We supply toys to large retail chains, which go through the range and its terms with us every year. We need a palm-sized folding four-rotor camera drone for indoor and calm outdoor flying, at 300,000 a year.

1. Folded, it fits a pouch of 85 × 70 × 40 mm. Open, with blades turning, it stays within 130 × 130 mm.
2. Flying mass is 43 g. It carries only its camera.
3. It flies for 8 minutes on a 3.7 V supply, at a mean 14 W.
4. On a fresh charge, full thrust is at least 1.5 times the weight.
5. Arms open and fold without tools, with 1 to 6 N at the motor. They stay put at both ends when shaken.
6. An open arm takes 15 N sideways at the motor, against its stop.
7. It survives a 1 m fall on a wooden floor.
8. A broken propeller is changed by hand. A broken arm with its motor is changed with a screwdriver, without soldering.
9. The camera sends live pictures to a phone and can be aimed by hand, from level to at least 25° down.
10. It holds its height by itself, and answers a 2.4 GHz handset at 50 m.
11. The user changes the battery without tools, with no more than 30 N by hand, and charges it outside the aircraft. The cell is never bare, and may swell by a tenth in thickness.
12. There is a power button on top, and lights show nose and tail.
13. No wiring shows from above.
14. Each chain gets its own colour accent, which can change yearly while the other visible parts stay as they are.

The maker is a general toy and small-appliance firm. It has a toolroom, plastics moulding, presswork, turning, printing, electronics assembly and hand assembly lines, with outside suppliers for castings, springs, rubber, foam, packaging, motors, cells and radio modules.

## Design

**What the brief fixes**

Hovering at 43 g takes 0.043 × 9.81 / 4 = 0.105 N from each rotor. Eight minutes at 14 W is 1.87 Wh, or 0.5 Ah at 3.7 V. The hard loads come from hands and floors: 15 N on an open arm, and falls.

**Design decisions**

1. **Large discs from a small pouch.** Four fixed rotors in 85 × 70 mm could be only about 35 mm across. For equal thrust, ideal power goes as 1/diameter, so they would need 44.5 / 35 = 1.27 times the power of 44.5 mm propellers. The folding arms avoid that. Open, the discs span 114 × 117 mm.

2. **Fold about vertical axes.** With horizontal hinges, thrust and landing loads would work on the catch that holds the arm. A 4 g landing on one foot gives about 2.1 N, which lies within the 1 to 6 N at which that catch must let go. Vertical hinges leave those loads to the jaws. The hinges stand at x ±19.1, y 25 and −25.6. Front arms are 18.2 mm long and swing 130°; rear arms are 19.0 mm and swing 120°. Folded, the motor axes on one side are 13.8 mm apart, and the two foot straps between them reach 5.9 mm each. The front blades then lie inboard of the rear hubs, so the rear arms must open first.

3. **Direct drive.** Each rotor has a 7 × 16 mm coreless motor with the propeller pressed on its 0.8 mm shaft. I estimate hover at 29,000 rpm, 0.56 mN·m and 1.1 A, against 0.6 mN·m rated. Full throttle is about 37,000 rpm, 0.9 mN·m and 1.7 A. That is under the 1.0 mN·m peak but over the motor's 1.5 A rating, so it is for short climbs. The motor's bronze bushes carry the rotor. Two windows in each pod let the wash cool the can.

4. **Two shells that share the hinges.** The belly carries the lower jaws and the middle frame the upper lugs. Four 1.7 × 6 screws go through the lugs into 3.6 mm posts on the belly, so the hinge screws also join the two shells. Each post stops the lug before it can pinch the arm. The eye is 7.3 mm high in a 7.5 mm gap.

5. **Holding an arm without a loose spring.** Friction under a tight screw would fade as the plastic creeps. Instead, a finger moulded on the belly presses on two cams of the eye, which lift it 0.55 mm. I estimate 7 N on the finger, and 1.9 N at a front motor to fold the arm or 2.1 N to open it, at friction 0.3. At friction 0.6 this could reach 5.3 N. Some 35 mN·m of holding torque against 4 g at the rear arm's 19.0 mm resists 460 m/s² of shaking. Motor torque is at most 1 mN·m in flight, and about 2.8 mN·m when a blocked motor draws 5 A.

6. **The open stop.** A heel on the eye meets a rib on frame and belly. On the longer rear arm, 15 N × 19 / 4.4 = 65 N on about 5 mm², or 13 MPa. I expect the ribs to start yielding locally at 17 to 20 N on the motor, so the margin is thin.

7. **Hidden leads that bend with the fold.** The eye turns on two 5.56 mm journals with a 2.5 mm high chamber between them. Two 0.6 mm leads pass there, around the post. A loop inside the frame takes up 5 mm of travel. The leads end in plugs, so an arm can be changed without soldering. All four sockets have the same polarity. A plug in the wrong corner still fits, and lead colours and a hover test must catch it.

8. **A battery drawer, not a hatch.** A belly hatch for a 52 × 23 mm pack would take out most of the belly's floor, which ties its two sides together. The pack slides in from the tail instead. A 700 mAh cell, 10.5 × 20 × 40 mm, lies in a welded case with 12 mm of height, since it needs 11.55 mm when swollen by a tenth, and its adhesive tape about 0.1 mm. A 500 mAh cell would make the aircraft 6 g lighter and 3.7 mm lower, but last only 7 minutes. The feet hold the belly 3.5 mm off the floor. A 40° barb on a sprung tongue holds the pack. I estimate 6 to 21 N to draw it out, plus the contacts' grip.

9. **Electronics above the battery.** The flight board sits on the frame's deck with controller, radio, inertial sensor, barometer and four motor switches. Open-cell foam shields the barometer from draughts. The bought video board hangs under the deck, ahead of the battery. The camera barrel turns 30° on two trunnions, braked by a foam pad. Three clear pipes carry the lamps' light out through the frame's wall.

10. **Accent and button.** The nose trim is a separate pale moulding, located by four pegs and glued, so a new colour touches no other part. The button is a tongue cut free in the top shell, with a post over the switch.

**Making**

- At 300,000 a year every housing part is injection moulded in ABS, mostly with walls of 0.95 to 1.1 mm. Bosses and ribs generally have 0.6° of draft.
- The arm moulds need two slides for the pod windows. The other moulds open straight.
- Propellers are PP, which bends where a stiffer plastic would snap. Light pipes are acrylic, from polished cavities.
- The flight board is four-layer FR4. The two foam pads are die-cut.
- Bought: motors, cell, connectors, switch, barometer, camera, video board, four hinge screws and eight 1.4 × 4 screws.

**Assembly and service**

1. Lay the frame upside down and screw the video board under its deck.
2. Press each motor into its arm from below, lay in the leads and snap on the foot. Set the arms on the frame's collars.
3. Fit the belly, turn the body over and drive the hinge screws.
4. Fit the tilt pad. Plug in the camera's flat cable and lay the camera in its slots.
5. Screw down the flight board, connect the plugs and glue in the light pipes.
6. Close the top shell, with trim and foam on it, by four screws through holes in the belly.
7. Press on the propellers, like hands on each diagonal. Slide in the battery.

To change an arm, draw out the battery, which covers two of the shell screws, take off the top shell, unplug the motor, remove the hinge screws and lift off the belly.

**Check against the brief**

| Need | Verdict |
|---|---|
| 1 Size | Met: 75 × 59 × 38.7 mm folded with the blades laid along the body, in a pouch of 85 × 70 × 40 mm; 114 × 117 mm open, of the 130 × 130 mm allowed |
| 2 Mass, 43 g | Missed: about 54 g, of which 29 g is bought parts besides the screws. Thinner walls would save weight, but our moulds would not fill reliably. I see no cheap cure, so we must ask the buyer: may it weigh about 54 g and draw about 17 W? |
| 3 8 minutes, 14 W | Power missed: 4 × 1.1 A for the motors + 0.26 A for the boards = 4.66 A, so 17 W. Time not shown: on these estimated currents, eight minutes use 4.66 × 8 / 60 = 0.62 Ah of the cell's 0.7 Ah, and a tenth of the charge stays in the cell, so only 0.01 Ah is spare. A timed flight must settle it; if it falls short, cell and case must grow, which adds weight |
| 4 Thrust | To be tested: an estimated 87 gf / 54 g = 1.6 on a fresh cell. A half-spent cell can sag to 3.0 V and leaves less |
| 5 Fold force | To be tested: 1.8 to 5.3 N estimated. So is whether the arms stay put when shaken, new and after many folds |
| 6 15 N sideways | To be tested: 13 MPa at the heel, thin margin at the ribs |
| 7 1 m fall | To be tested |
| 8 Repair | Arm met: screws and a plug, no soldering. Propeller to be tested: it is a press fit, and must still come off by hand |
| 9 Camera | Tilt met: from level to 30° down, where 25° is asked; picture link to be tested |
| 10 Height hold, 50 m | To be tested |
| 11 Battery | Closed case met. Charging missed: the charger is still to be designed. Its cradle must take the pack one way up only, since the two blades alone also fit upside down, with the poles reversed. Swelling met: 10.5 × 1.1 = 11.55 mm for the cell + 0.1 mm for its tape = 11.65 mm, which leaves 0.35 mm of the case's 12 mm for the moulding tolerances; the fit is to be tested with a swollen cell. Pull to be tested with the contacts |
| 12 Button, lights | Met: the button is in the top shell, over its switch; two lights mark the nose and one the tail |
| 13 Hidden wiring | Met: the motor leads run inside the arms, and the top shell has no vents, through which the camera's flat cable could be glimpsed. Whether the boards stay cool without them is to be tested |
| 14 Accent | Met: only the nose trim changes colour |

One more limit: at full throttle the battery contacts carry 4 × 1.7 + 0.26 = 7.1 A against a 7 A rating. The firmware therefore allows full throttle for 5 s in any 30 s, and otherwise holds each motor to its rated 1.5 A, which makes 4 × 1.5 + 0.26 = 6.3 A.

**Open points**

- The buyer's answer on weight and power, and the timed flight, hold up the release of cell, case, belly and feet.
- The charger and the handset are not in the model that follows, and hold up the sale of the whole.
- The cooling test holds up only the top shell's mould.
- The blades are bare and can hurt fingers and eyes. Whether a toy may have them without guards must be worked out before arms and propellers are released.

design.py (build123d, millimetres) builds the pieces and their assembly, and ends with product, the parts list, where each made piece names the folder of its shop programs. Its other words: bodies: what moves as one, the first standing still; joins: how the copies of a body hold; joints: a tree, each at 0 in the pose drawn; after: joints that move first; holds_by: the pair that keeps a setting, or hand, or load; lifted: off the floor for this move; stops: copies that meet at the end of a range; followers: pushed along until they touch; cables: drawn only; order: each copy with the way it comes from, and how far; show: about six seconds of the product at work; comes_out: pulls right out; limbs: a latch, tab or flap that bends as part of its piece; yearly: how many are made in a year; spec: the ratings, loads, sizes and flows of such a product; drives: what moves each axis; balances: it walks, flies, swims or balances. Part 1 of 2:

FILE: design.py
"""Folding mini quadcopter CR-360, folded, nose toward +y, standing on its four feet."""

import functools
import math

from build123d import *


# ---------------------------------------------------------------- levels and walls
WALL = 1.0
SHELL = 0.95            # the frame's deck and the top shell
SIDE_WALL = 1.05        # of the belly and the frame
DRAFT = 0.6             # degrees, on bosses, ribs and bores
PLAY = 0.1              # a side, between mouldings
BELLY_Z = 3.5
DECK_Z = 18.9           # seam between belly and frame
LUG_Z = 23.3            # underside of the lugs, widest line of the frame
SEAM_Z = 26.5           # seam between frame and top shell
FLOOR_Z = BELLY_Z + WALL
DECK_TOP = DECK_Z + SHELL
HEIGHT = 38.7           # top of the propellers' hubs

# ---------------------------------------------------------------- body outlines: right halves from tail to nose, (x, y, corner radius)
TAIL = [(0, -38.15, 65), (10.4, -36.7, 1.2), (14.9, -30.5, 1.4), (15.3, -7.6, 2)]
WAIST = [(12.75, -3.3, 0.6), (13.1, 7.8, 0.6)]
NOSE = [(15.2, 13.3, 6), (13.9, 27.5, 50), (12.6, 35.9, 3.3), (0, 38.0, 45)]
HULL = TAIL + WAIST + NOSE
KEEL = [(0, -37.4, 60), (10.2, -36.0, 2), (12.85, -31.2, 2), (12.75, -7.6, 8), (12.5, -3.3, 8), (12.45, 7.8, 20),
        (12.65, 13.3, 15), (12.5, 27.0, 40), (12.1, 34.0, 3), (0, 35.2, 50)]     # foot of the belly's sides, which guide the battery from mouth to nose
KEEL_CHAMFER = 0.9
BROW_BASE = [(10.1, 0.5, 1.4)] + NOSE
BROW_TOP = [(9.2, 0.6, 1.4), (14.3, 13.5, 6), (13.1, 27.5, 50), (12.0, 35.4, 3), (0, 37.3, 45)]
BAND = [(7.6, 11.5, 1.2), (11.2, 17.9, 6), (10.5, 26.0, 30), (9.4, 31.7, 2.6), (0, 32.55, 50)]
SPINE_BASE = TAIL + [(11.95, -2.0, 1.0), (8.45, 28.1, 2.6), (0, 28.5, 80)]
SPINE_TOP = [(0, -35.45, 100), (9.6, -35.1, 0.8), (13.55, -30.2, 1.2), (14.0, -8.0, 1.6), (10.35, -4.4, 2.4), (6.45, 26.3, 1.2), (0, 26.4, 80)]
WAIST_SHELF = [(11.6, -6.5, 1.2), (12.65, -6.0, 1.2), (13.2, 10.2, 1.2), (11.6, 10.8, 1.2)]
SHELF_Z = 28.3
SHELF_BEVEL = 0.8
TRIM_SEAT = [(10.65, 5.9, 0.3), (9.65, 14.8, 0.3)]      # the trim's tips are blunt
CROWN = (33.2, 5.0, 300, 70)        # top of the spine: height, y of the apex, radius along, radius across
BROW = (30.9, 10.0, 240, 100)       # the nose deck, likewise
SPINE_BEVEL = 2.3                   # height of the bevel round the spine
TRIM_T = 1.0
TRIM_GAP = 0.08
TRIM_PEGS = [(12.1, 14.0), (8.6, 34.0)]
PEG_D = 1.2
PEG_L = 1.5

# ---------------------------------------------------------------- top shell details
BUTTON_Y = 8.2
BUTTON_R = 4.15
BUTTON_SLOT = 0.7
TONGUE_W = 3.9
TONGUE_ROOT_Y = 14.45
SYMBOL_R = 2.35
SYMBOL_W = 0.65
SYMBOL_DEPTH = 0.45
PLUNGER_Y = 6.0
PLUNGER_D = 1.6
BUTTON_GAP = 0.2
SWITCH_TRAVEL = 0.25
BUTTON_PRESS = 3.0      # degrees about the tongue's root
NOTCH_W = 10.0
NOTCH_Y = 33.5          # leaves the trim's neck 1 mm wide
NOTCH_ROOF = 29.1

# ---------------------------------------------------------------- folding hinges
HINGE_X = 19.1
FRONT_Y = 25.0
REAR_Y = -25.6
LUG = [(-9.4, -12.2), (3.9, -3.7), (5.0, -0.2), (3.55, 3.55), (0.8, 5.2), (-9.4, 3.25)]     # about the hinge: outward, and away from the waist
LUG_RIDGE_Z = 26.4
LUG_RIDGE_ANGLE = 28
LUG_ROOF = 11           # degrees to each side of the ridge
LUG_BLEND = 3.5         # radius of the ridge
LUG_BEVEL = 1.05
RECESS_R = 2.4          # six-sided recess of the hinge screw, over its corners
RECESS_Z = 25.05
JAW = [(-6.5, -2.85, 0), (1.15, -2.85, 2.6), (4.0, 0, 1.5), (3.1, 3.3, 1.5), (0.6, 5.15, 0.8), (-6.5, 3.8, 0)]     # lower jaw, about the hinge
JAW_Z = (14.7, 15.8)    # its underside and top
JAW_BACK = -4.8         # the belly's wall behind the eye
JAW_BEVEL = (0.4, 0.8)  # width and height of the bevel at that wall's foot
POST_D = 3.6            # the hinge screw's boss, over 2 d all the way
JOURNAL_R = 2.78        # the eye turns on the lug's collar and on the post's foot; the leads pass between the two
JOURNAL_PLAY = 0.06
COLLAR_Z = 21.0
POST_FOOT_Z = 18.5
EYE_R = 3.85            # a closed ring under the lug
EYE_BOTTOM = JAW_Z[1] + PLAY
HEEL_R = 4.9
HEEL_SPAN = (24, 40)    # degrees that the heel covers beside the jaw, and beside the arm
STOP_ANGLE = 116        # of the stop's face about the hinge, from outward
STOP = [(-6.2, 3.85), (-6.2, 2.6)]      # where the stop's rib runs into the body
FOLD_STOP = (-7.4, -6.3)                # rib that the folded arm's flank rests on
FINGER_ANGLE = -57.5    # the detent finger lies under the lug's long edge, and its nose at this angle
FINGER_R = (3.6, 4.45, 5.35, 5.5)       # from the hinge: its inner face at the root and at the nose, and its outer face likewise
FINGER_SPAN = (-7.2, 0.8)               # along it from the nose: root and tip
FINGER_BLEND = 0.8      # radius between the finger's foot and the jaw
FINGER_LIFT = 4.6       # degrees
DETENT = 0.55           # by which the eye's two cams lift the nose, with 7 N and a strain of 1.2%; 1.9 N on the pod fold the arm, 2.1 N open it
DETENT_R = 0.3          # tips of nose and cams
NOSE_FLANK = 28         # degrees from the radius, from which the cams' flanks count too
CAM_RAMP = 55
# each cam's holding flank, and the degrees by which it has passed the nose at its stop; the nose still presses it there
OPEN_CAM = (46, 8.3)
FOLDED_CAM = (46, 8.3)
ARM_HALF = 3.02
ARM_WALL = 1.1
ARM_BOTTOM = DECK_Z + 2 * PLAY
ARM_TOP = LUG_Z - PLAY
ARM_SLOT = (4.7, 1.9, 1.4, 0.5)         # small blind slot in the arm's top: place along and across, length and width
GUSSET_X = 9.2
LEAD_GRIP = (8.6, 1.1)  # place along the arm, and width, of the slot that grips the leads
LEAD_GATE_Z = 20.7      # top of the eye's two gates
LEAD_EXIT = (-126, 2.7) # angle from the arm, and width, of the gate that faces the body
LEAD_WINDOW = (-6.5, 2.5)               # about the hinge: inner and far edge of the body's open-sided slot, which passes a motor plug
FRONT_ARM = 18.2
REAR_ARM = 19.0
# hinge y, arm length, folded direction of the right arm, swing, blade direction of the right propeller
FRONT = (FRONT_Y, FRONT_ARM, -93.5, 130, 71.0)
REAR = (REAR_Y, REAR_ARM, 85.0, 120, 69.5)

# ---------------------------------------------------------------- motor pods, feet, propellers
MOTOR_D = 7.0           # 716 coreless motor
MOTOR_L = 16.0
SHAFT_D = 0.8
SHAFT_L = 5.2
MOTOR_Z = 32.7          # top face of the can
SEAT_D = 6.95
SEAT_L = 2.8
CRUSH = 0.045           # of the three ribs below the seat
POD_TOP = MOTOR_Z + WALL
POD_BOTTOM = 14.2
POD_R = (4.7, 4.46)     # at the bottom, at the top
POD_BORE_R = 3.7        # at its mouth
POD_EYE_D = 5.0
POD_WINDOW = (3.6, 18.2, 29.2)  # width, sill and head of the two cooling windows
POD_RIB = (4.8, 4.9)    # reach and width of the rib on the arm's side
CATCH = (5.4, 2.0, 9.5)          # reach, width and height of the pod's catch
CATCH_RAMP = 9.0                # its lead-in, a long wedge
CATCH_PLAY = 0.15               # over the catch, so that the strap snaps home on a long motor
STRAP_R = (4.73, 5.9)           # the foot's snap strap hugs the pod; it is a full wall thick
STRAP_W = 5.0
BUSHES_Z = (0.6, -10.0)         # tops of the motor's bushes
WIRE_GATE = 2.4
PROP_PITCH = 24.0
HUB_D = 3.8
HUB_Z = 34.1
BLADE_Z = 36.2
BLADE_CAMBER = (3.2, 0.35)      # the camber line falls by the second over the first, to each side
BLADE_EDGE = 0.22       # land at the leading and trailing edge, where the mould parts
BLADE_T = (0.85, 0.3)
AEROFOIL = [(0, 0), (0.04, 0.55), (0.14, 0.9), (0.38, 1), (0.68, 0.92), (0.87, 0.54), (1, 0)]     # share of the chord from the leading edge, and of the thickness over the land
BLADE = [(1.0, 1.4), (4, 1.98), (7, 2.47), (10, 2.82), (13, 2.95), (15.5, 2.8), (17.6, 2.49), (19.3, 2.06), (20.6, 1.6), (21.5, 1.13), (22.0, 0.72), (22.25, 0.33)]     # radius, half chord
PROP_BORE = 0.77
PROP_VENT = 0.5         # through the bore's floor, which seats on the shaft's end

# ---------------------------------------------------------------- screws (thread-forming, cross recess): d, length, head d, head height
HINGE_SCREW = (1.7, 6.0, 3.2, 1.4)
SMALL_SCREW = (1.4, 4.0, 2.7, 1.15)
HINGE_PILOT = 1.35
SMALL_PILOT = 1.1
BOSS_D = 3.1
TOWER_D = 5.1
TOWER_SOCKET = 0.5
TOWERS = [(9.3, 30.2, 23.3), (8.0, -31.6, 24.9)]        # x, y and seat of the shell screws' bosses
ACCESS_D = 3.8

# ---------------------------------------------------------------- camera
CAMERA = (0, 32.9, 24.5)        # on its tilt axis
CAMERA_R = 4.1
CAMERA_W = 9.6
CAMERA_BACK = 1.2
CAMERA_TILT = 30
TRUNNION_D = 2.0
BEZEL = (5.0, 4.5)      # height and reach of the face plate
BEZEL_BOW = 40          # its radius in plan follows the nose
CAMERA_HEEL = (8.0, 3.8)        # width and reach of the stop behind the barrel
CAMERA_SLOT_X = 3.3
CAMERA_SLOTS = [(0.7, 3.5), (2.35, 2.55)]       # start and floor of the groove and of the notch ahead of it
TILT_PAD = (8.0, 3.0, 1.0)      # foam that brakes the barrel
TILT_PAD_Z = CAMERA[2] - CAMERA_R - 0.62 * TILT_PAD[2]
SENSOR = (5.5, 2.0)     # side and depth of the module's base
LENS_D = 3.6
LENS_REACH = 4.1

# ---------------------------------------------------------------- battery
PACK_HALF = 11.4
PACK_WALL = 1.05        # the case is closed all round
PACK_Y = (-36.6, 15.2)
PACK_Z = (FLOOR_Z + PLAY, DECK_Z - 2 * PLAY)
PACK_FLOOR, PACK_RIM = PACK_Z[0] + PACK_WALL, PACK_Z[1] - PACK_WALL     # 12.0 between them: the cell may swell by a tenth
DIRECTOR = (0.4, 0.3)   # width and height of the lid's energy director
CELL = (20.0, 40.0, 10.5)       # 700 mAh pouch
CELL_TERRACE = 4.0
CELL_PLAY = 0.5         # at each end
CELL_Y = -32.0
SOCKET = (7.0, 5.0, 3.6)
SOCKET_FUNNEL = 0.6
CRADLE = (SOCKET[0] / 2 + 0.08, PACK_Y[1] - SOCKET[1] - 0.03, 2.2)      # the socket's seat: half width, back face, and half width of the leads' gap
CRADLE_WALL = 1.2
BLADE_PITCH = 2.5
CONTACT = (0.5, 1.6, 3.6, 0.8)  # a blade's thickness, height, depth in the socket, and taper
CONTACT_Z = PACK_RIM - SOCKET[2] / 2
CONNECTOR_Y = 16.9
BAY_HALF = PACK_HALF + 0.15
MOUTH_Y = -31.8
HOLD_DOWN = (8.5, 7.0, 0.15)    # two ramps under the deck at the pack's nose: x, length and height
LATCH_W = 12.0
LATCH_Y = (1.5, 14.5)   # root and tip
LATCH_SLOT = 1.0
LATCH_PAD = (0.4, 4.5)  # thickens tongue and floor, and runs on so far behind the root
LATCH_LIFT = 6.2        # degrees
BARB_Y = PACK_Y[1] - PACK_WALL + 2 * PLAY   # foot of its holding ramp
BARB = (5.0, 3.6, 1.0)  # width, length and height
BARB_ANGLE = 40
THUMB_NOTCH = (10.0, -27.5)     # width and front end
THUMB_RIDGE = (8.6, -34.6, 1.7)     # width, place and height
BELLY_VENTS = (-14.8, 5.4, 4)   # middle, pitch, count
CHIN_VENTS = (24.5, 3.0, 4)

# ---------------------------------------------------------------- boards
BOARD_Z = 22.2
BOARD_T = 0.8
BOARD_TOP = BOARD_Z + BOARD_T
BOARD_HALF = (11.0, 19.0)
BOARD_TAB = (4.6, 28.8)         # carries the crystal, the antenna and the tail light
BOARD_PRONG = (5.3, 8.4, 23.8, 27.4)    # x from and to, y from and to: two carry the front lights
BOARD_SCREWS = [(-8.4, 6.6), (8.4, -6.6)]
BOARD_PEGS = [(8.4, 6.6), (-8.4, -6.6)]
BOARD_HOLE = 1.6
MOTOR_SOCKET = (7.8, 14.6)      # middle of its pin row
VIDEO_SOCKET_Y = 20.9
PIN_PITCH = 1.25        # Molex PicoBlade 53048, 53047 and 51021
SWITCH = (4.2, 3.2, 1.8, 2.5)   # body, and height over the plunger
BAROMETER_AT = (7.6, 1.0)
BAROMETER = (2.5, 2.0, 0.95)
FOAM = (5.0, 3.0)       # side and thickness
FOAM_CORNER = 0.8
VIDEO_Z = 14.9
VIDEO_HALF = 10.6
VIDEO_Y = (18.9, 33.9)
VIDEO_SCREWS = [(8.4, 24.0), (-8.4, 24.0)]
VIDEO_WINDOW = (10.0, 6.2)      # passes the video plug beside the flat cable's socket
VIDEO_WINDOW_Y = 24.9
RIBBON_Y = 26.5         # the camera's flat cable goes straight down into an upright socket
RIBBON_SOCKET = (8.6, 2.0, 4.2)
RIBBON_END = (6.5, 0.3, 6.0, 3.0)       # its stiffened end: width, thickness, length, and depth in the socket
RIBBON_Z = VIDEO_Z + BOARD_T + RIBBON_SOCKET[2] - RIBBON_END[3]
FRONT_LIGHT = (6.9, 26.0)
TAIL_LIGHT_Y = -26.9
PIPE_T = 1.3
PIPE_L = 10.5           # from the lamp to the outside
PIPE_Z = (24.3, SEAM_Z - 0.05)
PIPE_LEG = 7.9          # from the lamp
PIPE_POCKET = 0.35
DECK_WINDOWS = [(-1.6, 12.4, 12.4), (-14.2, 19.0, 9.0), (-24.4, 16.0, 7.4)]        # y, width and length
PLUG_REACH = 5.2        # from the pin row to the back of a motor plug
VIDEO_PLUG_H = 5.0
LEAD_D = 0.6
ANTENNA_AT = (3.1, -22.1)


# ================================================================ helpers
def both(half):
    """A whole outline, anticlockwise, from its right half."""
    return list(half) + [(-x, y, r) for x, y, r in reversed(half) if x]


def sides(points):
    return [(s * p[0], *p[1:]) for p in points for s in (1, -1)]


def outline(corners, z, inset=0.0):
    """A closed wire of lines and arcs through rounded corners (sharp, if the radius is 0), moved in by inset. z is a level, or a function of x and y."""
    level = z if callable(z) else lambda x, y: z
    lift = lambda p: Vector(p.X, p.Y, level(p.X, p.Y))
    points, arcs = [Vector(c[0], c[1]) for c in corners], []
    for k, p in enumerate(points):
        a, b = (p - points[k - 1]).normalized(), (points[(k + 1) % len(points)] - p).normalized()
        turn = math.atan2(a.cross(b).Z, a.dot(b))
        inward = Vector(-(a + b).Y, (a + b).X).normalized()
        p = p + inward * (inset / math.cos(turn / 2))
        r = corners[k][2] and max(corners[k][2] - math.copysign(1, turn) * inset, 0.25)
        reach, sag = r * abs(math.tan(turn / 2)), math.copysign(r / math.cos(turn / 2) - r, turn)
        arcs.append([lift(q) for q in (p - a * reach, p + inward * sag, p + b * reach)])
    edges = []
    for arc, after in zip(arcs, arcs[1:] + arcs[:1]):
        edges += [Edge.make_three_point_arc(*arc)] if arc[0] != arc[2] else []
        edges.append(Edge.make_line(arc[2], after[0]))
    return Wire(edges)


def lofted(*wires):
    return Solid.make_loft(list(wires), ruled=True)


def stacked(corners, *levels):
    """A drafted body on one outline; each level is (z, inset)."""
    return lofted(*[outline(corners, z, inset) for z, inset in levels])


def dome_z(dome, x, y):
    top, apex, along, across = dome
    return top - (y - apex) ** 2 / (2 * along) - x ** 2 / (2 * across)


@functools.cache
def under(dome, drop=0.0):
    """All that lies under a crowned surface, or drop below it."""
    top, apex, along, across = dome
    w, l = 30, 60
    poles = [[(i * w, apex + j * l, top - drop - (1 if i else -1) * w ** 2 / (2 * across) - (1 if j else -1) * l ** 2 / (2 * along)) for j in (-1, 0, 1)] for i in (-1, 0, 1)]
    return Solid.extrude(Face.make_bezier_surface(poles), (0, 0, -25))


def pin(x, y, z0, z1, d, draft=DRAFT):
    """A round boss or core pin, d across at z0, that narrows toward z1."""
    h = abs(z1 - z0)
    plane = Plane((x, y, z0), x_dir=(1, 0, 0), z_dir=(0, 0, z1 - z0))
    return Solid.make_cone(d / 2, d / 2 - h * math.tan(math.radians(draft)), h, plane) if draft else Solid.make_cylinder(d / 2, h, plane)


def pilot(x, y, z0, z1, d):
    """The drafted hole of a thread-forming screw, with a lead-in at z0."""
    h = abs(z1 - z0)
    section = Face(Wire.make_polygon([(0, 0, 0), (d / 2 + 0.25, 0, 0), (d / 2 + 0.02, 0, 0.3), (d / 2 + 0.02 - 0.009 * (h - 0.3), 0, h), (0, 0, h)]))
    return Solid.revolve(section, 360, Axis.Z).moved(Location(Plane((x, y, z0), x_dir=(1, 0, 0), z_dir=(0, 0, z1 - z0))))


def rib(x0, x1, y0, y1, z0, z1, draft=DRAFT):
    """A rib or window of that size at z0, which narrows toward z1."""
    e = abs(z1 - z0) * math.tan(math.radians(draft))
    (x0, x1), (y0, y1) = sorted((x0, x1)), sorted((y0, y1))
    ring = lambda z, i: Wire.make_polygon([(x0 + i, y0 + i, z), (x1 - i, y0 + i, z), (x1 - i, y1 - i, z), (x0 + i, y1 - i, z)])
    return lofted(ring(z0, 0), ring(z1, e))


def block(x0, x1, y0, y1, z0, z1):
    return Solid.make_box(abs(x1 - x0), abs(y1 - y0), abs(z1 - z0), Plane((min(x0, x1), min(y0, y1), min(z0, z1))))


def polar(r, angle, z=0.0):
    return Vector(r * math.cos(math.radians(angle)), r * math.sin(math.radians(angle)), z)


def sector(r0, r1, a0, a1, z0, z1):
    section = Face(Wire.make_polygon([polar(r0, a0, z0), polar(r1, a0, z0), polar(r1, a0, z1), polar(r0, a0, z1)]))
    return Solid.revolve(section, a1 - a0, Axis.Z)


def prism(points, z0, z1):
    return Solid.extrude(Face(Wire.make_polygon([(x, y, z0) for x, y in points])), (0, 0, z1 - z0))


def xy(r, angle):
    return tuple(polar(r, angle))[:2]


class Corner:
    """One of the four arms. hand is 1 where the arm opens anticlockwise and its propeller turns that way."""

    def __init__(self, name, side, row):
        self.name, self.side = name, side
        y, self.length, folded, self.swing, blade = row
        self.end = 1 if y > 0 else -1
        self.hand = side * self.end
        self.hinge = Vector(side * HINGE_X, y, 0)
        self.folded, blade = (folded, blade) if side > 0 else (180 - folded, 180 - blade)
        self.arm = Location(self.hinge, self.folded)
        self.pod = self.arm * Pos(self.length, 0, 0)
        self.rotor = self.pod.position
        self.propeller = Location(self.rotor + Vector(0, 0, HUB_Z), blade)
        self.motor = self.pod * Pos(0, 0, MOTOR_Z)
        self.socket = Location((side * MOTOR_SOCKET[0], self.end * MOTOR_SOCKET[1], BOARD_TOP), 90 - 90 * self.end)

    def placed(self, shape):
        """A feature drawn about the front right hinge, taken to this corner."""
        shape = shape.mirror(Plane.YZ) if self.side < 0 else shape
        return (shape.mirror(Plane.XZ) if self.end < 0 else shape).moved(Location(self.hinge))

    def on_arm(self, shape):
        """A feature drawn along an arm that opens anticlockwise, taken to this corner."""
        return (shape.mirror(Plane.XZ) if self.hand < 0 else shape).moved(self.arm)


CORNERS = [Corner("front right", 1, FRONT), Corner("front left", -1, FRONT), Corner("rear right", 1, REAR), Corner("rear left", -1, REAR)]
LUG_OUTLINE = [(u, v, 0.6) for u, v in LUG]
LIGHTS = [*[Pos(x, y, 0) for x, y in sides([FRONT_LIGHT])], Location((0, TAIL_LIGHT_Y, 0), 180)]        # each looks along its own +y


# ================================================================ top shell and nose trim
def spine(wall):
    """The raised spine and tail, or the room that lies wall inside it."""
    base, top = both(SPINE_BASE), both(SPINE_TOP)
    over = 0.25                                     # the bevel runs out past the crown by this share
    ridge = [(t[0] + (t[0] - b[0]) * over, t[1] + (t[1] - b[1]) * over, t[2]) for b, t in zip(base, top)]
    return lofted(outline(base, SEAM_Z - wall, 0.06 + wall),
                  outline(base, lambda x, y: dome_z(CROWN, x, y) - SPINE_BEVEL - wall / 2, 0.12 + wall),
                  outline(ridge, lambda x, y: dome_z(CROWN, x, y) + SPINE_BEVEL * over - wall, wall / 2),
                  outline(ridge, CROWN[0] + 2, wall / 2 + 0.1)).intersect(under(CROWN, wall))[0]


def brow(wall):
    """The sides of the nose, running out past its deck."""
    return lofted(outline(both(BROW_BASE), SEAM_Z - wall, 0.06 + wall * 0.85),
                  outline(both(BROW_TOP), lambda x, y: dome_z(BROW, x, y) + 0.1, wall),
                  outline(both(BROW_TOP), BROW[0] + 2, wall + 0.2))


@functools.cache
def canopy(wall=0.0):
    """The top shell's skin with the trim's ledge, or the room that lies wall inside it."""
    with BuildPart() as skin:
        add(spine(wall))
        add(brow(wall).intersect(under(BROW, TRIM_T + wall))[0])
        add(stacked(both(BAND), (SEAM_Z + 0.5 - wall, wall - 0.05), (BROW[0] + 1, wall + 0.05)).intersect(under(BROW, wall))[0])
        add(stacked(both(WAIST_SHELF), (SEAM_Z - wall, wall + 0.06), (SHELF_Z - SHELF_BEVEL - wall / 2, wall + 0.08), (SHELF_Z - wall, SHELF_BEVEL + wall / 2)))
    return skin.part


def make_top_shell():
    with BuildPart() as shell:
        add(canopy())
        add(canopy(SHELL), mode=Mode.SUBTRACT)
        # screw bosses, and the post that presses the switch
        bosses = [(x, y, seat, (dome_z(BROW, x, y) - TRIM_T if y > 0 else dome_z(CROWN, x, y)) - SHELL) for x, y, seat in sides(TOWERS)]
        ledge = block(-20, 20, -40, 40, 0, bosses[0][3] + 0.4) + stacked(both(BAND), (SEAM_Z, 0.3), (CROWN[0], 0.3))
        add([pin(x, y, roof + TRIM_T + 0.3, seat, BOSS_D) & ledge if y > 0 else pin(x, y, roof + 0.4, seat, BOSS_D) for x, y, seat, roof in bosses])
        add([pilot(x, y, seat, roof - 0.2, SMALL_PILOT) for x, y, seat, roof in bosses], mode=Mode.SUBTRACT)
        add(pin(0, PLUNGER_Y, CROWN[0] - WALL / 2, BOARD_TOP + SWITCH[3] + BUTTON_GAP, PLUNGER_D))
        # ring that carries the barometer's foam
        foot = BOARD_TOP + FOAM[1]
        ring = pin(*BAROMETER_AT, CROWN[0], foot, FOAM[0] - 0.6) - pin(*BAROMETER_AT, foot, CROWN[0], FOAM[0] - 0.6 - 2 * WALL)
        add(ring & spine(SHELL / 2))
        # camera notch, with two fingers that close the trunnions' slots
        add([block(-NOTCH_W / 2, NOTCH_W / 2, BAND[-1][1] - 0.05, 40, SEAM_Z, HEIGHT),
             block(-NOTCH_W / 2, NOTCH_W / 2, 30.9, 40, SEAM_Z, NOTCH_ROOF)], mode=Mode.SUBTRACT)
        add([rib(s * (NOTCH_W / 2 + 0.05), s * (NOTCH_W / 2 + 0.05 + WALL), CAMERA[1] - 0.85, CAMERA[1] + 0.85, 28.1, CAMERA[2] + TRUNNION_D / 2 + PLAY) for s in (1, -1)])
        # keyhole slot round the button
        with BuildSketch(Plane.XY.offset(CROWN[0] - 2)) as slot:
            with Locations((0, BUTTON_Y)):
                Circle(BUTTON_R)
                Rectangle(TONGUE_W + 2 * BUTTON_SLOT, TONGUE_ROOT_Y - BUTTON_Y, align=(Align.CENTER, Align.MIN))
                Circle(BUTTON_R - BUTTON_SLOT, mode=Mode.SUBTRACT)
                Rectangle(TONGUE_W, 10, align=(Align.CENTER, Align.MIN), mode=Mode.SUBTRACT)
            fillet(slot.vertices().group_by(Axis.Y)[-1], 0.3)
        extrude(amount=3, mode=Mode.SUBTRACT)
        # moulded power symbol
        with BuildSketch(Plane.XY.offset(CROWN[0])):
            SlotArc(Edge.make_three_point_arc(*[polar(SYMBOL_R, a) + Vector(0, BUTTON_Y - 0.15) for a in (-34, 90, 214)]), SYMBOL_W)
            with Locations((0, BUTTON_Y - 1.4)):
                SlotOverall(2.4, SYMBOL_W, rotation=90)
        extrude(amount=-SYMBOL_DEPTH, taper=30, mode=Mode.SUBTRACT)
        # holes for the trim's pegs
        with BuildSketch(Plane.XY.offset(SEAM_Z)):
            with Locations(*sides(TRIM_PEGS)):
                Circle(PEG_D / 2 + 0.03)
        extrude(amount=5, mode=Mode.SUBTRACT)
    return shell.part


def make_nose_trim():
    with BuildPart() as trim:
        add(brow(0).intersect(under(BROW))[0])
        add(under(BROW, TRIM_T), mode=Mode.SUBTRACT)
        seat = [(14, -3, 0.3), (14, TRIM_SEAT[0][1], 0.3)] + TRIM_SEAT + BAND[1:]
        add(stacked(both(seat), (SEAM_Z, -TRIM_GAP), (CROWN[0], -TRIM_GAP - 0.1)), mode=Mode.SUBTRACT)
        with BuildSketch(Plane.XY.offset(SEAM_Z)) as notch:
            with Locations((0, NOTCH_Y)):
                Rectangle(NOTCH_W, 8, align=(Align.CENTER, Align.MIN))
            chamfer(notch.vertices(), 0.35)
        extrude(amount=6, mode=Mode.SUBTRACT)
        for x, y in sides(TRIM_PEGS):
            top = dome_z(BROW, x, y) - TRIM_T
            add(pin(x, y, top + 0.3, top - PEG_L, PEG_D, 1))
    return trim.part


# ================================================================ frame
def frame_room(wall):
    side = wall * SIDE_WALL / SHELL
    return stacked(both(HULL), (DECK_Z + wall, side + 0.45), (DECK_Z + wall + 0.35, side + 0.1), (SEAM_Z + 1, side))


@functools.cache
def lug():
    """The faceted upper jaw of the front right hinge, about its axis."""
    with BuildPart() as jaw:
        add(stacked(LUG_OUTLINE, (LUG_Z, 0), (LUG_Z + 1.3, 0), (LUG_RIDGE_Z + 0.3, LUG_BEVEL)))
        with BuildSketch(Plane((0, -0.6, LUG_RIDGE_Z), x_dir=polar(1, LUG_RIDGE_ANGLE + 90), z_dir=polar(1, LUG_RIDGE_ANGLE))) as roof:
            fall = 12 * math.tan(math.radians(LUG_ROOF))
            Polygon((-12, -fall), (0, 0), (12, -fall), (12, 3), (-12, 3), align=None)
            fillet(roof.vertices().sort_by_distance((0, 0, 0))[0], LUG_BLEND)
        extrude(amount=15, both=True, mode=Mode.SUBTRACT)
        with BuildSketch(Plane.XY.offset(RECESS_Z)) as recess:
            RegularPolygon(RECESS_R - 0.1, 6, rotation=LUG_RIDGE_ANGLE)
            fillet(recess.vertices(), 1.1)
        extrude(amount=2, taper=-5, mode=Mode.SUBTRACT)
        # screw hole, and the collar that carries the arm and takes the belly's post
        add(pin(0, 0, LUG_Z, SEAM_Z, HINGE_SCREW[0] + 0.2, 0), mode=Mode.SUBTRACT)
        bore = POST_D / 2 + JOURNAL_PLAY
        add(turned((bore, LUG_Z), (bore + 0.01, COLLAR_Z + 0.2), (bore + 0.2, COLLAR_Z), (JOURNAL_R - 0.2, COLLAR_Z), (JOURNAL_R - 0.01, COLLAR_Z + 0.2), (JOURNAL_R, LUG_Z)))
    return jaw.part


def stop_outline():
    """The rib that an open arm's heel meets; it runs from its face back into the body."""
    return [xy(EYE_R + PLAY, STOP_ANGLE), xy(HEEL_R + 0.2, STOP_ANGLE), *STOP]


def fold_stop(c):
    """A rib from the body to the flank of the folded arm."""
    half = ARM_HALF + (ARM_TOP - DECK_Z) * math.tan(math.radians(DRAFT))
    return c.placed(rib(-5.5, -1, *FOLD_STOP, LUG_Z, DECK_Z)) - c.on_arm(rib(0, 15, -half, half, DECK_Z, LUG_Z))


def lead_window(c):
    return c.placed(rib(LEAD_WINDOW[0], -3.4, FOLD_STOP[1] + 0.06, LEAD_WINDOW[1], DECK_Z, LUG_Z))


def light_notches():
    return [rib(-PIPE_T / 2 - PLAY, PIPE_T / 2 + PLAY, PIPE_L - 1.6, PIPE_L + 2, SEAM_Z, PIPE_Z[0]).moved(at) for at in LIGHTS]


def camera_sill_z():
    """Where the lens bezel comes down at full tilt."""
    a = math.radians(CAMERA_TILT)
    return CAMERA[2] - BEZEL[1] * math.sin(a) - BEZEL[0] / 2 * math.cos(a)


def camera_mouth():
    return rib(-NOTCH_W / 2 - 0.06, NOTCH_W / 2 + 0.06, 34.5, 40, SEAM_Z, camera_sill_z())


def make_frame():
    with BuildPart() as frame:
        add(stacked(both(HULL), (DECK_Z, 0.08), (LUG_Z, 0), (SEAM_Z, 0.06)))
        add([c.placed(lug()) for c in CORNERS])
        add([stop for c in CORNERS for stop in (c.placed(stacked([(*p, 0) for p in stop_outline()], (DECK_Z, 0.04), (LUG_Z, 0))), fold_stop(c))])
        add(frame_room(SHELL), mode=Mode.SUBTRACT)
        add([lead_window(c) for c in CORNERS], mode=Mode.SUBTRACT)
        # under the deck: fences between the rear leads and the battery, ramps that hold the pack's nose down, and the video board's bosses
        fence = [(BAY_HALF + 0.5, REAR_Y - LEAD_WINDOW[1] - 2), (HINGE_X + LEAD_WINDOW[0], REAR_Y - LEAD_WINDOW[1] - 2), (HINGE_X + LEAD_WINDOW[0], REAR_Y - FOLD_STOP[0]),
                 (BAY_HALF, REAR_Y - FOLD_STOP[0]), (BAY_HALF, REAR_Y - LEAD_WINDOW[1])]
        add([prism([(s * x, y) for x, y in fence], DECK_Z, DECK_Z - 1.3) for s in (1, -1)])
        x, length, height = HOLD_DOWN
        with BuildSketch(Plane.YZ.offset(x), Plane.YZ.offset(-x)):
            Polygon((PACK_Y[1] - length, DECK_Z), (PACK_Y[1] - length + 2, DECK_Z - height), (PACK_Y[1], DECK_Z - height), (PACK_Y[1], DECK_Z), align=None)
        extrude(amount=WALL / 2, both=True)
        add([pin(x, y, DECK_Z, VIDEO_Z + BOARD_T, BOSS_D + 0.1) for x, y in VIDEO_SCREWS])
        add([pilot(x, y, VIDEO_Z + BOARD_T, DECK_TOP, SMALL_PILOT) for x, y in VIDEO_SCREWS], mode=Mode.SUBTRACT)
        # towers for the shell screws, counterbored from below
        add([pin(x, y, DECK_Z + 0.4, seat + TOWER_SOCKET, TOWER_D) for x, y, seat in sides(TOWERS)])
        add([hole for x, y, seat in sides(TOWERS) for hole in (pin(x, y, DECK_Z, seat - WALL, TOWER_D - 2 * WALL), pin(x, y, seat - 2, seat + 1, SMALL_SCREW[0] + 0.2, 0),
                                                               pin(x, y, seat + TOWER_SOCKET, seat, BOSS_D + 0.2, 10))], mode=Mode.SUBTRACT)
        # board seat: two screw bosses, two pegs, and a prop under the switch
        add([pin(x, y, DECK_Z + 0.4, BOARD_Z, BOSS_D if (x, y) in BOARD_SCREWS else 2.4) for x, y in BOARD_SCREWS + BOARD_PEGS + [(0, PLUNGER_Y)]]
            + [pin(x, y, BOARD_Z, BOARD_TOP + 0.5, BOARD_HOLE - 2 * PLAY, 3) for x, y in BOARD_PEGS])
        add([pilot(x, y, BOARD_Z, DECK_Z, SMALL_PILOT) for x, y in BOARD_SCREWS], mode=Mode.SUBTRACT)
        # ribs that locate the top shell
        add([rib(s * 13.1, s * 14.15, -13, -11, DECK_Z + 0.4, SEAM_Z + 0.9) for s in (1, -1)]
            + [rib(s * 13.5, s * 14.7, -12.8, -11.2, DECK_Z + 0.4, SEAM_Z - 0.2) for s in (1, -1)])
        # camera bay: mouth, cheeks with trunnion slots, and the two tilt stops
        add(camera_mouth(), mode=Mode.SUBTRACT)
        add([rib(s * (NOTCH_W / 2 - 0.04), s * (NOTCH_W / 2 + WALL + 0.14), 30.6, 36.6, DECK_Z + 0.4, SEAM_Z) for s in (1, -1)])
        with BuildSketch(Plane.YZ):
            with Locations((CAMERA[1], CAMERA[2])):
                seat = TRUNNION_D / 2 + PLAY
                Circle(seat)
                Polygon((-seat, 0), (seat, 0), (seat + 0.03, 1.5), (seat + 0.3, 2.1), (-seat - 0.3, 2.1), (-seat - 0.03, 1.5), align=None)
        extrude(amount=NOTCH_W / 2 + 1.3, both=True, mode=Mode.SUBTRACT)
        add([rib(-5.2, 5.2, CAMERA[1] - CAMERA_HEEL[1] - 0.2, 30.9, DECK_Z + 0.4, CAMERA[2] - CAMERA_R + 0.3), rib(-5.2, 5.2, 34.6, 36.6, DECK_Z + 0.4, camera_sill_z())])
        with BuildSketch(Plane.XY.offset(TILT_PAD_Z)):
            with Locations((0, CAMERA[1])):
                RectangleRounded(TILT_PAD[0] + 2 * PLAY, TILT_PAD[1] + 2 * PLAY, FOAM_CORNER)
        extrude(amount=0.5, mode=Mode.SUBTRACT)
        # deck windows: battery connector, video leads and flat cable, cooling
        with BuildSketch(Plane.XY.offset(DECK_Z)):
            with Locations((0, PACK_Y[1])):
                RectangleRounded(SOCKET[0] + 0.4, 2 * CONTACT[2] + 0.6, 0.3)
            with Locations((0, VIDEO_WINDOW_Y)):
                RectangleRounded(*VIDEO_WINDOW, 0.8)
            for y, width, length in DECK_WINDOWS:
                with Locations((0, y)):
                    RectangleRounded(width, length, 2)
        extrude(amount=WALL + 0.2, mode=Mode.SUBTRACT)
        # notches for the light pipes, and pockets for their legs
        add(light_notches(), mode=Mode.SUBTRACT)
        half = PIPE_T / 2 + 0.05
        add([block(-half, half, PIPE_LEG - half, PIPE_LEG + half, DECK_TOP - PIPE_POCKET, DECK_TOP).moved(at) for at in LIGHTS], mode=Mode.SUBTRACT)
    return frame.part


def make_light_pipe():
    """Along +y from its lamp: a 45 degree mirror turns the light into the bar, which ends in the wall.."""
    (z0, z1), half = PIPE_Z, PIPE_T / 2
    mirror_y, foot = (z1 - z0) / 2, DECK_TOP - PIPE_POCKET
    with BuildPart() as pipe:
        with BuildSketch(Plane.YZ):
            Polygon((-mirror_y, z0), (-mirror_y, z0 - 0.3), (mirror_y, z0 - 0.3), (mirror_y + 0.3, z0), (PIPE_LEG - half, z0), (PIPE_LEG - half, foot + 0.2), (PIPE_LEG - half + 0.2, foot),
                    (PIPE_LEG + half - 0.2, foot), (PIPE_LEG + half, foot + 0.2), (PIPE_LEG + half, z0), (PIPE_L, z0), (PIPE_L, z1), (mirror_y, z1), align=None)
        extrude(amount=half, both=True)
    return pipe.part


# ================================================================ belly
@functools.cache
def hull(wall=0.0):
    """The belly's skin, or the room that lies wall inside it."""
    side = wall * SIDE_WALL / WALL
    return lofted(outline(both(KEEL), BELLY_Z + wall, KEEL_CHAMFER + wall / 2), outline(both(KEEL), BELLY_Z + KEEL_CHAMFER + wall / 2, side),
                  outline(both(HULL), DECK_Z, 0.08 + side))


@functools.cache
def finger():
    """The tapered detent spring of the front right hinge, with its nose; a rounded foot ties it to the belly's wall and blends into the jaw."""
    (root_r, neck_r, outer_r, back_r), (root, tip), edge = FINGER_R, FINGER_SPAN, JAW[0][1]
    apex, flank = EYE_R - DETENT_R * (1 / math.sin(math.radians(NOSE_FLANK)) - 1), math.tan(math.radians(NOSE_FLANK))
    at = lambda r, along, corner: (*tuple(polar(r, FINGER_ANGLE) + polar(along, FINGER_ANGLE + 90))[:2], corner)
    corners = [at(outer_r, root - 3.8, 0), at(outer_r, root / 2, 20), at(back_r, tip, 0.3), at(apex + tip / flank, tip, 0.3), at(apex, 0, DETENT_R), at(neck_r, (apex - neck_r) * flank, 0.3),
               at(root_r + 0.3, root / 2, 12), at(root_r, root, 1.0), (-4.6, edge, FINGER_BLEND), (-3.2, edge, 0), (-3.2, edge + 0.6, 0), (-6.4, edge + 0.6, 0)]
    return stacked(corners, (JAW_Z[0], 0.04), (DECK_Z, 0))


def jaw_room():
    """Over the lower jaw, where the eye turns; it leaves the lower part of the stop standing, and a bevel between jaw and wall."""
    face, (width, height) = stop_outline(), JAW_BEVEL
    corners = lambda back, flare: [(back, -3.05, 1.2), (back + 1.4, -3.05 - flare, 0), (1.25, -3.05, 0), (5, 0.7, 0), (5, 6, 0), (*xy(6.7, STOP_ANGLE), 0), (*face[0], 0), (back, 2.9, 0.8)]
    foot, wall = corners(JAW_BACK + width, 0.1), corners(JAW_BACK, 2.0)
    return lofted(outline(foot, JAW_Z[1], 0.035), outline(wall, JAW_Z[1] + height, 0.025), outline(wall, DECK_Z))


def post_core(c):
    return pin(c.hinge.X, c.hinge.Y, JAW_Z[0], POST_FOOT_Z - 1.1, POST_D - 0.3, 5)


def post():
    """The hinge screw's boss, on a foot that is the arm's lower journal."""
    r = POST_D / 2
    with BuildPart() as boss:
        add(turned((0, JAW_Z[1]), (JOURNAL_R, JAW_Z[1]), (JOURNAL_R - 0.01, POST_FOOT_Z - 0.3), (JOURNAL_R - 0.3, POST_FOOT_Z), (r + 0.3, POST_FOOT_Z), (r + 0.04, POST_FOOT_Z + 0.3),
                   (r, LUG_Z - 0.3), (r - 0.3, LUG_Z), (0, LUG_Z)))
        add(pilot(0, 0, LUG_Z, RECESS_Z - HINGE_SCREW[1] - 0.6, HINGE_PILOT), mode=Mode.SUBTRACT)
    return boss.part


def battery_mouth():
    """Opens the tail, and ends its slanting walls bluntly."""
    return rib(-BAY_HALF - 0.15, BAY_HALF + 0.15, -42, -30, DECK_Z, FLOOR_Z, 1) + rib(-16, 16, -42, MOUTH_Y, DECK_Z, FLOOR_Z, 1)


def make_belly():
    with BuildPart() as belly:
        add(hull())
        add([c.placed(part) for c in CORNERS for part in (stacked(JAW, (JAW_Z[0], 0.04), (DECK_Z, 0)), finger())])
        add(hull(WALL), mode=Mode.SUBTRACT)
        add(battery_mouth(), mode=Mode.SUBTRACT)
        # the rear jaws stand close to the wall, which is backed there; each post is cored from below
        add([c.placed(rib(JAW_BACK - WALL - 0.1, JAW_BACK - 0.1, -4, 4.4, JAW_Z[1] - 0.4, DECK_Z)) for c in CORNERS if c.end < 0])
        add([c.placed(jaw_room()) for c in CORNERS], mode=Mode.SUBTRACT)
        add([c.placed(post()) for c in CORNERS])
        add([post_core(c) for c in CORNERS], mode=Mode.SUBTRACT)
        # end stops of the battery, and the pad that stiffens the latch
        add([rib(s * (LATCH_W / 2 + LATCH_SLOT + 0.3), s * (PACK_HALF - 1), PACK_Y[1], PACK_Y[1] + 1.2, FLOOR_Z - 0.3, FLOOR_Z + 3) for s in (1, -1)])
        thick, behind = LATCH_PAD
        add(stacked(both([(PACK_HALF - 0.4, LATCH_Y[0] - behind, 1.5), (PACK_HALF - 0.4, LATCH_Y[0] + 2.5, 1.5), (LATCH_W / 2 + 0.7, LATCH_Y[0] + 2.5, 0.3), (LATCH_W / 2 + 0.7, LATCH_Y[1] + 0.7, 0.6)]),
                    (BELLY_Z - thick, thick), (BELLY_Z, 0)))
        # the latch's barb: a long lead-in aft, the holding ramp forward
        with BuildSketch(Plane.YZ):
            top, start, crest = FLOOR_Z + BARB[2], BARB_Y - BARB[1], BARB_Y - BARB[2] / math.tan(math.radians(BARB_ANGLE))
            Polygon((BARB_Y, FLOOR_Z - 0.3), (BARB_Y, FLOOR_Z), (crest, top), (crest - 0.4, top), (start, FLOOR_Z), (start, FLOOR_Z - 0.3), align=None)
        extrude(amount=BARB[0] / 2, both=True)
        # slot round the tongue, thumb notch, vents, and the screwdriver's way to the shell screws
        with BuildSketch(Plane.XY.offset(BELLY_Z - 1)) as openings:
            length = LATCH_Y[1] - LATCH_Y[0]
            with Locations((0, LATCH_Y[0])):
                Rectangle(LATCH_W + 2 * LATCH_SLOT, length + LATCH_SLOT, align=(Align.CENTER, Align.MIN))
                Rectangle(LATCH_W, length, align=(Align.CENTER, Align.MIN), mode=Mode.SUBTRACT)
            fillet(openings.vertices(), 0.45)
            with Locations((0, THUMB_NOTCH[1])):
                RectangleRounded(THUMB_NOTCH[0], 16, 3, align=(Align.CENTER, Align.MAX))
            with Locations((0, BELLY_VENTS[0])), GridLocations(0, BELLY_VENTS[1], 1, BELLY_VENTS[2]):
                SlotOverall(18, 3.8)
            with Locations((0, CHIN_VENTS[0])), GridLocations(CHIN_VENTS[1], 0, CHIN_VENTS[2], 1):
                SlotOverall(10, 1.4, rotation=90)
            with Locations(*[(x, y) for x, y, _ in sides(TOWERS)]):
                Circle(ACCESS_D / 2)
        extrude(amount=3, mode=Mode.SUBTRACT)
    return belly.part


# ================================================================ arms and feet
def arm_underside(length):
    """Side view of the arm's lower edge, from behind the eye to beyond the pod."""
    return [(-6, ARM_BOTTOM), (GUSSET_X, ARM_BOTTOM), (length - POD_R[0] - 0.2, POD_BOTTOM), (length + 8, POD_BOTTOM)]


def pod_window(length, side):
    """Opens the pod's side to the propeller's wash; a slide forms it."""
    width, sill, head = POD_WINDOW
    corners = [(-width / 2, sill, 1.2), (width / 2, sill, 1.2), (width / 2, head, 1.2), (-width / 2, head, 1.2)]
    return stacked(corners, (2, 0.05), (16, -0.2)).moved(Location((length, 0, 0), 90 + 90 * side) * Rot(90, 0, 0))


def pod_bore():
    """The motor's seat: a lead-in, a drafted bore, a straight press seat and the lip."""
    return turned((0, POD_BOTTOM), (POD_BORE_R + 0.2, POD_BOTTOM), (POD_BORE_R, POD_BOTTOM + 0.3), (MOTOR_D / 2 + 0.03, MOTOR_Z - SEAT_L - 0.3),
                  (SEAT_D / 2, MOTOR_Z - SEAT_L), (SEAT_D / 2, MOTOR_Z), (POD_EYE_D / 2, MOTOR_Z), (POD_EYE_D / 2, POD_TOP), (0, POD_TOP))


def lead_gates():
    """The leads come into the eye from the arm's channel, and go out toward the body."""
    angle, width = LEAD_EXIT
    return [rib(1.8, EYE_R + 0.5, ARM_WALL - ARM_HALF, -0.4, EYE_BOTTOM, LEAD_GATE_Z, 1), rib(2, EYE_R + 0.5, -width / 2, width / 2, EYE_BOTTOM, LEAD_GATE_Z, 1).rotate(Axis.Z, angle)]


def cam(nose, sizes, way, top):
    """A tooth on the eye's skirt, just past the angle at which the nose stands. way 1: its steep flank faces anticlockwise. Its lower end has a lead-in."""
    hold, lead = sizes
    ahead, behind = (hold, CAM_RAMP)[::way]
    apex = Vector(EYE_R + DETENT - DETENT_R, 0) + polar(DETENT_R / math.sin(math.radians((ahead + behind) / 2)), (behind - ahead) / 2)
    corners = [(apex.X, apex.Y, DETENT_R), *[(JOURNAL_R, apex.Y + (apex.X - JOURNAL_R) * math.tan(math.radians(a)), 0) for a in (ahead, -behind)]]
    return stacked(corners, (EYE_BOTTOM, 0.3), (EYE_BOTTOM + 0.4, 0.01), (top, -0.04)).rotate(Axis.Z, nose - way * lead)

def arm(row, hand):
    """An arm along +x from its hinge. It opens toward +y, where its heel is, and its leads run along the other side."""
    y, length, folded, swing, _ = row
    folded = folded if y > 0 else -folded       # about the hinge: from outward, away from the waist
    grow = (ARM_TOP - POD_BOTTOM) * math.tan(math.radians(DRAFT))
    inner, heel = ARM_HALF - ARM_WALL, STOP_ANGLE - folded - swing
    skirt = pin(0, 0, ARM_TOP - WALL, EYE_BOTTOM, 2 * EYE_R - 0.1, 0.5)
    with BuildPart() as link:
        with BuildSketch(Plane.XY.offset(POD_BOTTOM)):
            with Locations((length / 2, 0)):
                SlotCenterToCenter(length, 2 * (ARM_HALF + grow))
        extrude(amount=ARM_TOP - POD_BOTTOM, taper=DRAFT)
        # eye and heel
        add(pin(0, 0, ARM_BOTTOM, ARM_TOP, 2 * EYE_R, 0.5))
        corners = [(*xy(EYE_R - 0.5, heel), 0), (*xy(EYE_R - 0.5, heel - HEEL_SPAN[1] + 10), 0), (HEEL_R, ARM_HALF - 0.5, 0), (*xy(HEEL_R + 0.1, heel - HEEL_SPAN[0]), 4), (*xy(HEEL_R, heel), 0)]
        add(stacked(corners, (ARM_BOTTOM, 0), (ARM_TOP, 0.04)))
        # wire channel, open below, with a rib that grips the leads
        add(rib(2, length, -inner - grow + 0.02, inner + grow - 0.02, POD_BOTTOM, ARM_TOP - ARM_WALL) - pin(length, 0, POD_BOTTOM, ARM_TOP, 2 * POD_R[0] + 0.04, -DRAFT), mode=Mode.SUBTRACT)
        x, slot = LEAD_GRIP
        add(rib(x - 0.55, x + 0.55, slot - inner - 0.03, inner + 0.5, ARM_TOP - WALL, ARM_BOTTOM + 0.3))
        with BuildSketch(Plane.XZ):
            Polygon(*arm_underside(length), (length + 8, 0), (-6, 0), align=None)
        extrude(amount=6, both=True, mode=Mode.SUBTRACT)
        # the eye's skirt, with the heel's lower part and the two detent cams
        add([skirt, sector(EYE_R - 0.5, HEEL_R - 0.1, heel - HEEL_SPAN[0], heel, EYE_BOTTOM, ARM_BOTTOM)])
        nose = FINGER_ANGLE - folded
        add([cam(nose, FOLDED_CAM, 1, ARM_TOP - WALL / 2), cam(nose - swing, OPEN_CAM, -1, ARM_BOTTOM)])
        # motor pod with its rib and the foot's catch
        with BuildSketch(Plane.XZ.moved(Pos(length, 0, 0))):
            Polygon((0, POD_BOTTOM), (POD_R[0], POD_BOTTOM), (POD_R[1], POD_TOP - 0.4), (POD_R[1] - 0.35, POD_TOP), (0, POD_TOP), align=None)
        revolve(axis=Axis((length, 0, 0), (0, 0, 1)))
        add(pin(length, 0, ARM_TOP - 0.3, POD_TOP, 2 * POD_RIB[0] + 0.2).intersect(rib(length - 6, length - 2, -POD_RIB[1] / 2 - 0.1, POD_RIB[1] / 2 + 0.1, ARM_TOP - 0.3, POD_TOP))[0])
        add(rib(length + 4, length + CATCH[0], -CATCH[1] / 2, CATCH[1] / 2, POD_BOTTOM, POD_BOTTOM + CATCH[2], 0.5))
        with BuildSketch(Plane.XZ.moved(Pos(length, 0, 0))):
            Polygon((POD_R[0] + 0.03, POD_BOTTOM), (CATCH[0] + 1, POD_BOTTOM), (CATCH[0] + 1, POD_BOTTOM + CATCH_RAMP), (CATCH[0], POD_BOTTOM + CATCH_RAMP), align=None)
        extrude(amount=CATCH[1], both=True, mode=Mode.SUBTRACT)
        add(Pos(length, 0, 0) * pod_bore(), mode=Mode.SUBTRACT)
        # three crush ribs, with lead-ins, grip the can where the seat comes out large
        start = MOTOR_Z - MOTOR_L + 0.5
        crush = rib(MOTOR_D / 2 - CRUSH, POD_BORE_R + 0.3, -0.35, 0.35, MOTOR_Z - SEAT_L + 0.3, start, 0.1) - pin(0, 0, start, start + 1.5, 2 * POD_BORE_R + 0.1, 15)
        add([crush.moved(Location((length, 0, 0), a)) for a in (0, 135, 225)])
        add([pod_window(length, side) for side in (1, -1)], mode=Mode.SUBTRACT)
        add(rib(length - 5.2, length - 2.5, -WIRE_GATE / 2, WIRE_GATE / 2, POD_BOTTOM, MOTOR_Z - MOTOR_L, 2), mode=Mode.SUBTRACT)
        # the eye's bore, with its lead-ins, and the gates by which the leads come in and go out
        bore = JOURNAL_R + JOURNAL_PLAY
        add(turned((0, EYE_BOTTOM), (bore + 0.25, EYE_BOTTOM), (bore + 0.03, EYE_BOTTOM + 0.25), (bore - 0.015, LEAD_GATE_Z), (bore + 0.01, ARM_TOP - 0.25), (bore + 0.25, ARM_TOP), (0, ARM_TOP)),
            mode=Mode.SUBTRACT)
        add(lead_gates(), mode=Mode.SUBTRACT)
        x, y, long, wide = ARM_SLOT
        with BuildSketch(Plane.XY.offset(ARM_TOP)):
            with Locations((x, y)):
                SlotOverall(long, wide)
        extrude(amount=-wide, mode=Mode.SUBTRACT)
        if hand < 0:
            mirror(about=Plane.XZ, mode=Mode.REPLACE)
    return link.part


def make_front_right_arm():
    return arm(FRONT, 1)


def make_front_left_arm():
    return arm(FRONT, -1)


def make_rear_right_arm():
    return arm(REAR, -1)


def make_rear_left_arm():
    return arm(REAR, 1)


def strap_window():
    return rib(4, 9, -CATCH[1] / 2 - 0.2, CATCH[1] / 2 + 0.2, POD_BOTTOM, POD_BOTTOM + CATCH[2] + CATCH_PLAY, 0.5) - pin(0, 0, POD_BOTTOM, POD_TOP, 2 * POD_R[0] + 0.02, -0.5)


def make_foot():
    """Closes the pod and traps the motor under its lip."""
    top, bore, window = MOTOR_Z - MOTOR_L - PLAY, POD_BORE_R - 0.01, CATCH[1] / 2 + 0.2
    catch = POD_BOTTOM + CATCH[2] + CATCH_PLAY
    with BuildPart() as foot:
        with BuildSketch(Plane.XZ):
            with BuildLine():
                Polyline((1.2, 0.6), (1.55, 2.4), (2.1, 8.9), (POD_R[0] - 0.05, POD_BOTTOM - 1.6), (POD_R[0], POD_BOTTOM), (bore, POD_BOTTOM), (bore - 0.03, top - 0.3), (bore - 0.25, top),
                         (bore - WALL - 0.04, top), (bore - WALL - 0.1, POD_BOTTOM - 2.4), (1.15, 9.3), (0.55, 2.4), (0, 2.4), (0, 0), (0.5, 0))
                RadiusArc((0.5, 0), (1.2, 0.6), -0.72)
            make_face()
        revolve(axis=Axis.Z)
        # gate for the motor's leads
        add(rib(-6, -1.5, -WIRE_GATE / 2, WIRE_GATE / 2, top, POD_BOTTOM, 2), mode=Mode.SUBTRACT)
        (inner, outer), low, high, half = STRAP_R, POD_BOTTOM - 1.2, catch + 1.6, STRAP_W / 2
        band = turned((bore, low), (outer, low), (outer, POD_BOTTOM), (outer - 0.1, high), (inner + 0.55, high), (inner + 0.1, high - 0.5), (inner, POD_BOTTOM), (bore, POD_BOTTOM))
        add([band & block(0, 9, s * window, s * half, low, POD_BOTTOM) for s in (1, -1)])
        add((band & rib(0, 9, -half, half, POD_BOTTOM, high, 0.5)) - strap_window())
    return foot.part


# ================================================================ propellers
def blade_slope(r):
    return PROP_PITCH / (2 * math.pi * math.hypot(r, 6))


def camber_z(r, y, hand):
    """Height of a blade's camber line at radius r, y across the blade."""
    half, fall = BLADE_CAMBER
    return BLADE_Z - HUB_Z + hand * y * blade_slope(r) - fall * (y / half) ** 2


def blade_section(r, half, hand):
    """A cambered aerofoil with a round nose and a thin tail."""
    body = max(min(BLADE_T[0], 2 * half * BLADE_T[1]) - BLADE_EDGE, 0.08)
    across = [(hand * half * (1 - 2 * share), (BLADE_EDGE + body * thick) * math.hypot(1, blade_slope(r))) for share, thick in AEROFOIL]
    upper, lower = ([Vector(r, y, camber_z(r, y, hand) + s * t / 2) for y, t in across] for s in (1, -1))
    steps = [math.sqrt(share) for share, _ in AEROFOIL]
    return Wire([Edge.make_spline(upper, parameters=steps), Edge.make_line(upper[-1], lower[-1]), Edge.make_spline(lower, parameters=steps), Edge.make_line(lower[0], upper[0])])


def propeller(hand):
    """hand 1 lifts when it turns anticlockwise seen from above."""
    with BuildPart() as prop:
        add(Solid.make_loft([blade_section(r, half, hand) for r, half in BLADE]))
        add(prop.part.rotate(Axis.Z, 180))
        with BuildSketch(Plane.XZ) as hub:
            Rectangle(HUB_D / 2, HEIGHT - HUB_Z, align=Align.MIN)
            fillet(hub.vertices().group_by(Axis.X)[-1].sort_by(Axis.Y)[-1], 0.45)
        revolve(axis=Axis.Z)
        add([pin(0, 0, 0, 0.3, PROP_BORE + 0.4, 35), pin(0, 0, 0, MOTOR_Z + SHAFT_L - HUB_Z, PROP_BORE, 0), pin(0, 0, 0, HEIGHT - HUB_Z, PROP_VENT, 0)], mode=Mode.SUBTRACT)
    return prop.part


def make_propeller_a():
    return propeller(1)


def make_propeller_b():
    return propeller(-1)


# ================================================================ camera
def make_camera_housing():
    """A barrel about x that looks along +y, open at the back."""
    along_y = Rot(-90, 0, 0)
    with BuildPart() as housing:
        Cylinder(CAMERA_R, CAMERA_W, rotation=(0, 90, 0))
        with BuildSketch(Plane.XY):
            Polygon(*[(x, y) for x, y, _ in both([(CAMERA_W / 2 - 0.02, -CAMERA_BACK, 0), (CAMERA_W / 2, 0, 0), (CAMERA_W / 2 - 0.08, 5, 0)])], align=None)
        extrude(amount=5, both=True, mode=Mode.INTERSECT)
        Cylinder(TRUNNION_D / 2, NOTCH_W + 2 * WALL, rotation=(0, 90, 0))
        add(rib(-CAMERA_W / 2 + 0.1, CAMERA_W / 2 - 0.1, -BEZEL[0] / 2 - 0.02, BEZEL[0] / 2 + 0.02, 2.5, BEZEL[1] + 0.1).moved(along_y) & pin(0, BEZEL[1] - BEZEL_BOW, -5, 5, 2 * BEZEL_BOW, 0))
        add(block(-CAMERA_HEEL[0] / 2, CAMERA_HEEL[0] / 2, -CAMERA_HEEL[1], -0.5, -CAMERA_R + 0.3, -CAMERA_R + 0.3 + WALL))
        # pocket for the module, and the lens's bore
        half = SENSOR[0] / 2 + 0.05
        add([rib(-half - 0.3, half + 0.3, -half, half, -CAMERA_BACK, SENSOR[1] - CAMERA_BACK).moved(along_y),
             rib(-half, half, -2.1, 2.1, 0, 2.4).moved(along_y),
             pin(0, 0, 0, 5, LENS_D + 0.15).moved(along_y), pin(0, 0, BEZEL[1], BEZEL[1] - 0.3, LENS_D + 0.55, 40).moved(along_y)], mode=Mode.SUBTRACT)
        # two grooves in the top, each with a notch ahead of it
        add([block(x - 0.35, x + 0.35, y, 5, z, 5) for x in (-CAMERA_SLOT_X, CAMERA_SLOT_X) for y, z in CAMERA_SLOTS], mode=Mode.SUBTRACT)
    return housing.part


def make_tilt_pad():
    with BuildPart() as pad:
        with BuildSketch():
            RectangleRounded(*TILT_PAD[:2], FOAM_CORNER)
        extrude(amount=TILT_PAD[2])
    return pad.part


def make_camera():
    with BuildPart() as camera:
        add(block(-SENSOR[0] / 2, SENSOR[0] / 2, -CAMERA_BACK, SENSOR[1] - CAMERA_BACK, -SENSOR[0] / 2, SENSOR[0] / 2))
        with BuildSketch(Plane.XY):
            Polygon((0, 0), (LENS_D / 2, 0), (LENS_D / 2, LENS_REACH), (1.0, LENS_REACH), (0.7, LENS_REACH - 0.3), (0, LENS_REACH - 0.2), align=None)
        revolve(axis=Axis.Y)
    return camera.part


def make_ribbon_end():
    """The stiffened end of the camera's flat cable, standing on z = 0."""
    with BuildPart() as end:
        Box(*RIBBON_END[:3], align=(Align.CENTER, Align.CENTER, Align.MIN))
    return end.part
